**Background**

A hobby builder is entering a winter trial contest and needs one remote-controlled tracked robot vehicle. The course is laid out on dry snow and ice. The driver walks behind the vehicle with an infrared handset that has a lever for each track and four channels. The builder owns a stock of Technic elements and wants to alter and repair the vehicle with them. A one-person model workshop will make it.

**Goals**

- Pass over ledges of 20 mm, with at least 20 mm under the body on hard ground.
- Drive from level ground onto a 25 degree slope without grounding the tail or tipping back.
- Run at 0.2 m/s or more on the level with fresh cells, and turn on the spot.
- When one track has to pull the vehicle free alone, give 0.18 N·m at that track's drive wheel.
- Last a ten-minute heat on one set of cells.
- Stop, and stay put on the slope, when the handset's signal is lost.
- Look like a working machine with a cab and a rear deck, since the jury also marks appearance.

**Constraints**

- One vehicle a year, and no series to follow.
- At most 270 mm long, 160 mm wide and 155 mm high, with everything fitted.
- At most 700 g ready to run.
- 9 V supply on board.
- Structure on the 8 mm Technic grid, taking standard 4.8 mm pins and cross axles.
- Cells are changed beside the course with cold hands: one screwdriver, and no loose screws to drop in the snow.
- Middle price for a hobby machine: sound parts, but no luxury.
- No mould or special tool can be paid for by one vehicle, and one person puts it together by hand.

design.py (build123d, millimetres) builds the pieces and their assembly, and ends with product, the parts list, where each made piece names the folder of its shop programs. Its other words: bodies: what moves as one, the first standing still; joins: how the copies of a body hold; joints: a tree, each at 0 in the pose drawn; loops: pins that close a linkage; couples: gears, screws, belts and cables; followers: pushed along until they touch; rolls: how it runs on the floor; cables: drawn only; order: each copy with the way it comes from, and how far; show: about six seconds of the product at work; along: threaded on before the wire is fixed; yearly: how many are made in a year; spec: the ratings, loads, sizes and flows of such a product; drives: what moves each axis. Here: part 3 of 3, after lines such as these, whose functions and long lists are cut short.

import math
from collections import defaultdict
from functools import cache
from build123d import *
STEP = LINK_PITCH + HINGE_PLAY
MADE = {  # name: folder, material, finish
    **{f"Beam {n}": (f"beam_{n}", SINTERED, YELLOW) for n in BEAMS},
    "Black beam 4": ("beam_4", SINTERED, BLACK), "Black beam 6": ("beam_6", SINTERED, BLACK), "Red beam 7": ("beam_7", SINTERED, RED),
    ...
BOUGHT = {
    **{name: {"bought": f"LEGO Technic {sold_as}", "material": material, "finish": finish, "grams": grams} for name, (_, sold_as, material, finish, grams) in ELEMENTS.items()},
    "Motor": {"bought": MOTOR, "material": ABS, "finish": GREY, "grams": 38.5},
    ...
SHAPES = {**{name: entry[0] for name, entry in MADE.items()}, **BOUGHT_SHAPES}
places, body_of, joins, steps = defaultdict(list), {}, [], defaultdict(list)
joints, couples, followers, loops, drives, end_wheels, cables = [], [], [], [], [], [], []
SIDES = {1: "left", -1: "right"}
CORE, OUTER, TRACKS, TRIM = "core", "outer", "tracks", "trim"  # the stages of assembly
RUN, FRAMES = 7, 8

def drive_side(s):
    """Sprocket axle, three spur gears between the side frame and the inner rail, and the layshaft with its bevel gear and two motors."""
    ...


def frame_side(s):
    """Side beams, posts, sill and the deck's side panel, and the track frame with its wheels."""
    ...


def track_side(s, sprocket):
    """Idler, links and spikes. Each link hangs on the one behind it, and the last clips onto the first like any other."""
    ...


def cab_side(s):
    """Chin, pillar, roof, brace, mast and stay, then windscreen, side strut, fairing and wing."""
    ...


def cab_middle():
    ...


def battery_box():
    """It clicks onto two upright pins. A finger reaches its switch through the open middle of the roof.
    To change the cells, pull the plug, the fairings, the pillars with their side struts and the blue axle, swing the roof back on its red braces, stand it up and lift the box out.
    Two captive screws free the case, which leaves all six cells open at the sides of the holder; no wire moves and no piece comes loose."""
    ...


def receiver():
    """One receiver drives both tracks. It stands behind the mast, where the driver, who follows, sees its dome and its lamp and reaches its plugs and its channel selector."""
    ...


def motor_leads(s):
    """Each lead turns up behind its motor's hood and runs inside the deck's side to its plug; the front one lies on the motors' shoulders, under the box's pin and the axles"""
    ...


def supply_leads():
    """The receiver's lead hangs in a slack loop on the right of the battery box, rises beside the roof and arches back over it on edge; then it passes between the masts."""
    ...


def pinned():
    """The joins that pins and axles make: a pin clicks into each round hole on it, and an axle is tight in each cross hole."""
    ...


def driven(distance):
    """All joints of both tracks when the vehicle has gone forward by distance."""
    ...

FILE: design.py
def in_order(stage):
    """A stage's steps by rank, each group built aside just before it goes in."""
    listed = []
    for _, one in sorted(steps[stage], key=lambda ranked: ranked[0]):
        listed += [{"group": name[1:], "steps": in_order(name[1:])} for name in one["put"] if name[0] == "@"] + [one]
    return listed


for s in SIDES:
    frame_side(s)
    track_side(s, drive_side(s))
    cab_side(s)
    motor_leads(s)
cab_middle()
battery_box()
receiver()
supply_leads()


@cache
def shape_of(folder):
    return globals()[f"make_{folder}"]()


def copies(piece):
    shape = shape_of(SHAPES[piece])
    return [place * shape for place in places[piece]]


if __name__ == "__main__":
    assembly = Compound(children=[
        *copies("Beam 2"),  # Beam 2
        *copies("Beam 3"),  # Beam 3
        *copies("Beam 4"),  # Beam 4
        *copies("Beam 5"),  # Beam 5
        *copies("Beam 6"),  # Beam 6
        *copies("Beam 7"),  # Beam 7
        *copies("Beam 9"),  # Beam 9
        *copies("Beam 15"),  # Beam 15
        *copies("Black beam 4"),  # Black beam 4
        *copies("Black beam 6"),  # Black beam 6
        *copies("Red beam 7"),  # Red beam 7
        *copies("White beam 4"),  # White beam 4
        *copies("White beam 9"),  # White beam 9
        *copies("Stay"),  # Stay
        *copies("L beam"),  # L beam
        *copies("Black L beam"),  # Black L beam
        *copies("Bent beam"),  # Bent beam
        *copies("Chin beam"),  # Chin beam
        *copies("Track link"),  # Track link
        *copies("Sprocket"),  # Sprocket
        *copies("Road wheel"),  # Road wheel
        *copies("Left fairing"),  # Left fairing
        *copies("Right fairing"),  # Right fairing
        *copies("Left wing"),  # Left wing
        *copies("Right wing"),  # Right wing
        *copies("Left deck side"),  # Left deck side
        *copies("Right deck side"),  # Right deck side
        *copies("Deck panel"),  # Deck panel
        *copies("Box case"),  # Box case
        *copies("Box lid"),  # Box lid
        *copies("Switch board"),  # Switch board
        *copies("Receiver base"),  # Receiver base
        *copies("Receiver cover"),  # Receiver cover
        *copies("Receiver dome"),  # Receiver dome
        *copies("Receiver board"),  # Receiver board
        *copies("Pin"),  # Pin
        *copies("Spike"),  # Spike
        *copies("Blue pin"),  # Blue pin
        *copies("Long pin"),  # Long pin
        *copies("Black long pin"),  # Black long pin
        *copies("Wheel pin"),  # Wheel pin
        *copies("Tan wheel pin"),  # Tan wheel pin
        *copies("Ring pin"),  # Ring pin
        *copies("Axle 2"),  # Axle 2
        *copies("Axle 3"),  # Axle 3
        *copies("Axle 4"),  # Axle 4
        *copies("Axle 5"),  # Axle 5
        *copies("Axle 6"),  # Axle 6
        *copies("Axle 7"),  # Axle 7
        *copies("Axle 8"),  # Axle 8
        *copies("Tan axle 7"),  # Tan axle 7
        *copies("Blue axle 6"),  # Blue axle 6
        *copies("Bush"),  # Bush
        *copies("Orange spacer"),  # Orange spacer
        *copies("Spur gear"),  # Spur gear
        *copies("Idle gear"),  # Idle gear
        *copies("Bevel gear"),  # Bevel gear
        *copies("Pinion"),  # Pinion
        *copies("Pulley"),  # Pulley
        *copies("Lamp connector"),  # Lamp connector
        *copies("End connector"),  # End connector
        *copies("Knee connector"),  # Knee connector
        *copies("Grey elbow"),  # Grey elbow
        *copies("Dark elbow"),  # Dark elbow
        *copies("Red sleeve"),  # Red sleeve
        *copies("Black sleeve"),  # Black sleeve
        *copies("Corner connector"),  # Corner connector
        *copies("Cross block"),  # Cross block
        *copies("Motor"),  # Motor
        *copies("Motor output"),  # Motor output
        *copies("Cell holder"),  # Cell holder
        *copies("Cell contacts"),  # Cell contacts
        *copies("Cell"),  # Cell
        *copies("Switch"),  # Switch
        *copies("Switch knob"),  # Switch knob
        *copies("Selector"),  # Selector
        *copies("Selector knob"),  # Selector knob
        *copies("Socket"),  # Socket
        *copies("Plug"),  # Plug
        *copies("Grommet"),  # Grommet
        *copies("Screw"),  # Screw
        *copies("Box screw"),  # Box screw
        *copies("Insert"),  # Insert
        *copies("Retaining washer"),  # Retaining washer
    ])

product = {
    "name": "Tracked trial vehicle",
    "yearly": 1,  # built once, for a contest
    "pieces": {**{name: dict(zip(("folder", "material", "finish"), entry)) for name, entry in MADE.items()}, **BOUGHT},
    "bodies": {body: [copy for copy in body_of if body_of[copy] == body] for body in ["chassis"] + [joint["moves"] for joint in joints]},
    "joins": joins + pinned(),
    "joints": joints,
    "couples": couples,
    "followers": followers,
    "loops": loops,
    # Two motors drive each sprocket and the ratings are those of both, but "by" names only the front one
    # The track runs at 0.29 m/s and pulls 15 N at the rated torque; the spikes of both tracks slip at about 9 N.
    "drives": drives,
    "rolls": {"along": [0, -1, 0], "wheels": end_wheels},
    "order": [one for stage in (CORE, OUTER, TRACKS, TRIM) for one in in_order(stage)],
    "show": [{"move": driven(k * STEP / FRAMES), "seconds": 0.055, "steady": True} for k in [*range(1, RUN * FRAMES), *range(RUN * FRAMES, -1, -1)]],
    # Supply: one 9 V rail from six AAA cells, through a resettable fuse (holds 1.5 A, trips at 3 A) and two CSD25402Q3A (15 A) back to back, to the box's socket.
    # The slide switch on the lid (the only stop) works their gates; they also block cells that are put in the wrong way round.
    # The receiver's flat lead brings it to a 10 V suppressor diode, to two bridges, and to a regulator that gives 3.3 V, 15 mA to the controller, the detector and the lamp.
    # Each DRV8874 bridge (37 V, 6 A, 0.2 ohms) feeds one socket, on which the two motors of that track are stacked by their flat leads, and holds their current to 1.7 A together.
    # The controller reads that current. Above 0.5 A it shorts the motors for 3 ms in every 100: turning motors then drive a current and blocked ones none, however weak the cells are.
    # It cuts a track that has stood still for a second, until its lever is let go.
    # There are no brakes, encoders or fans. Without a signal the bridges short the motors, which holds the vehicle on a slope and keeps the rail low when it is pushed by hand.
    "cables": cables,
    "spec": {"grams": 620, "volts": 9, "loads": [{"joint": drive["joint"], "newton_metres": drive["rated"]} for drive in drives]},
}
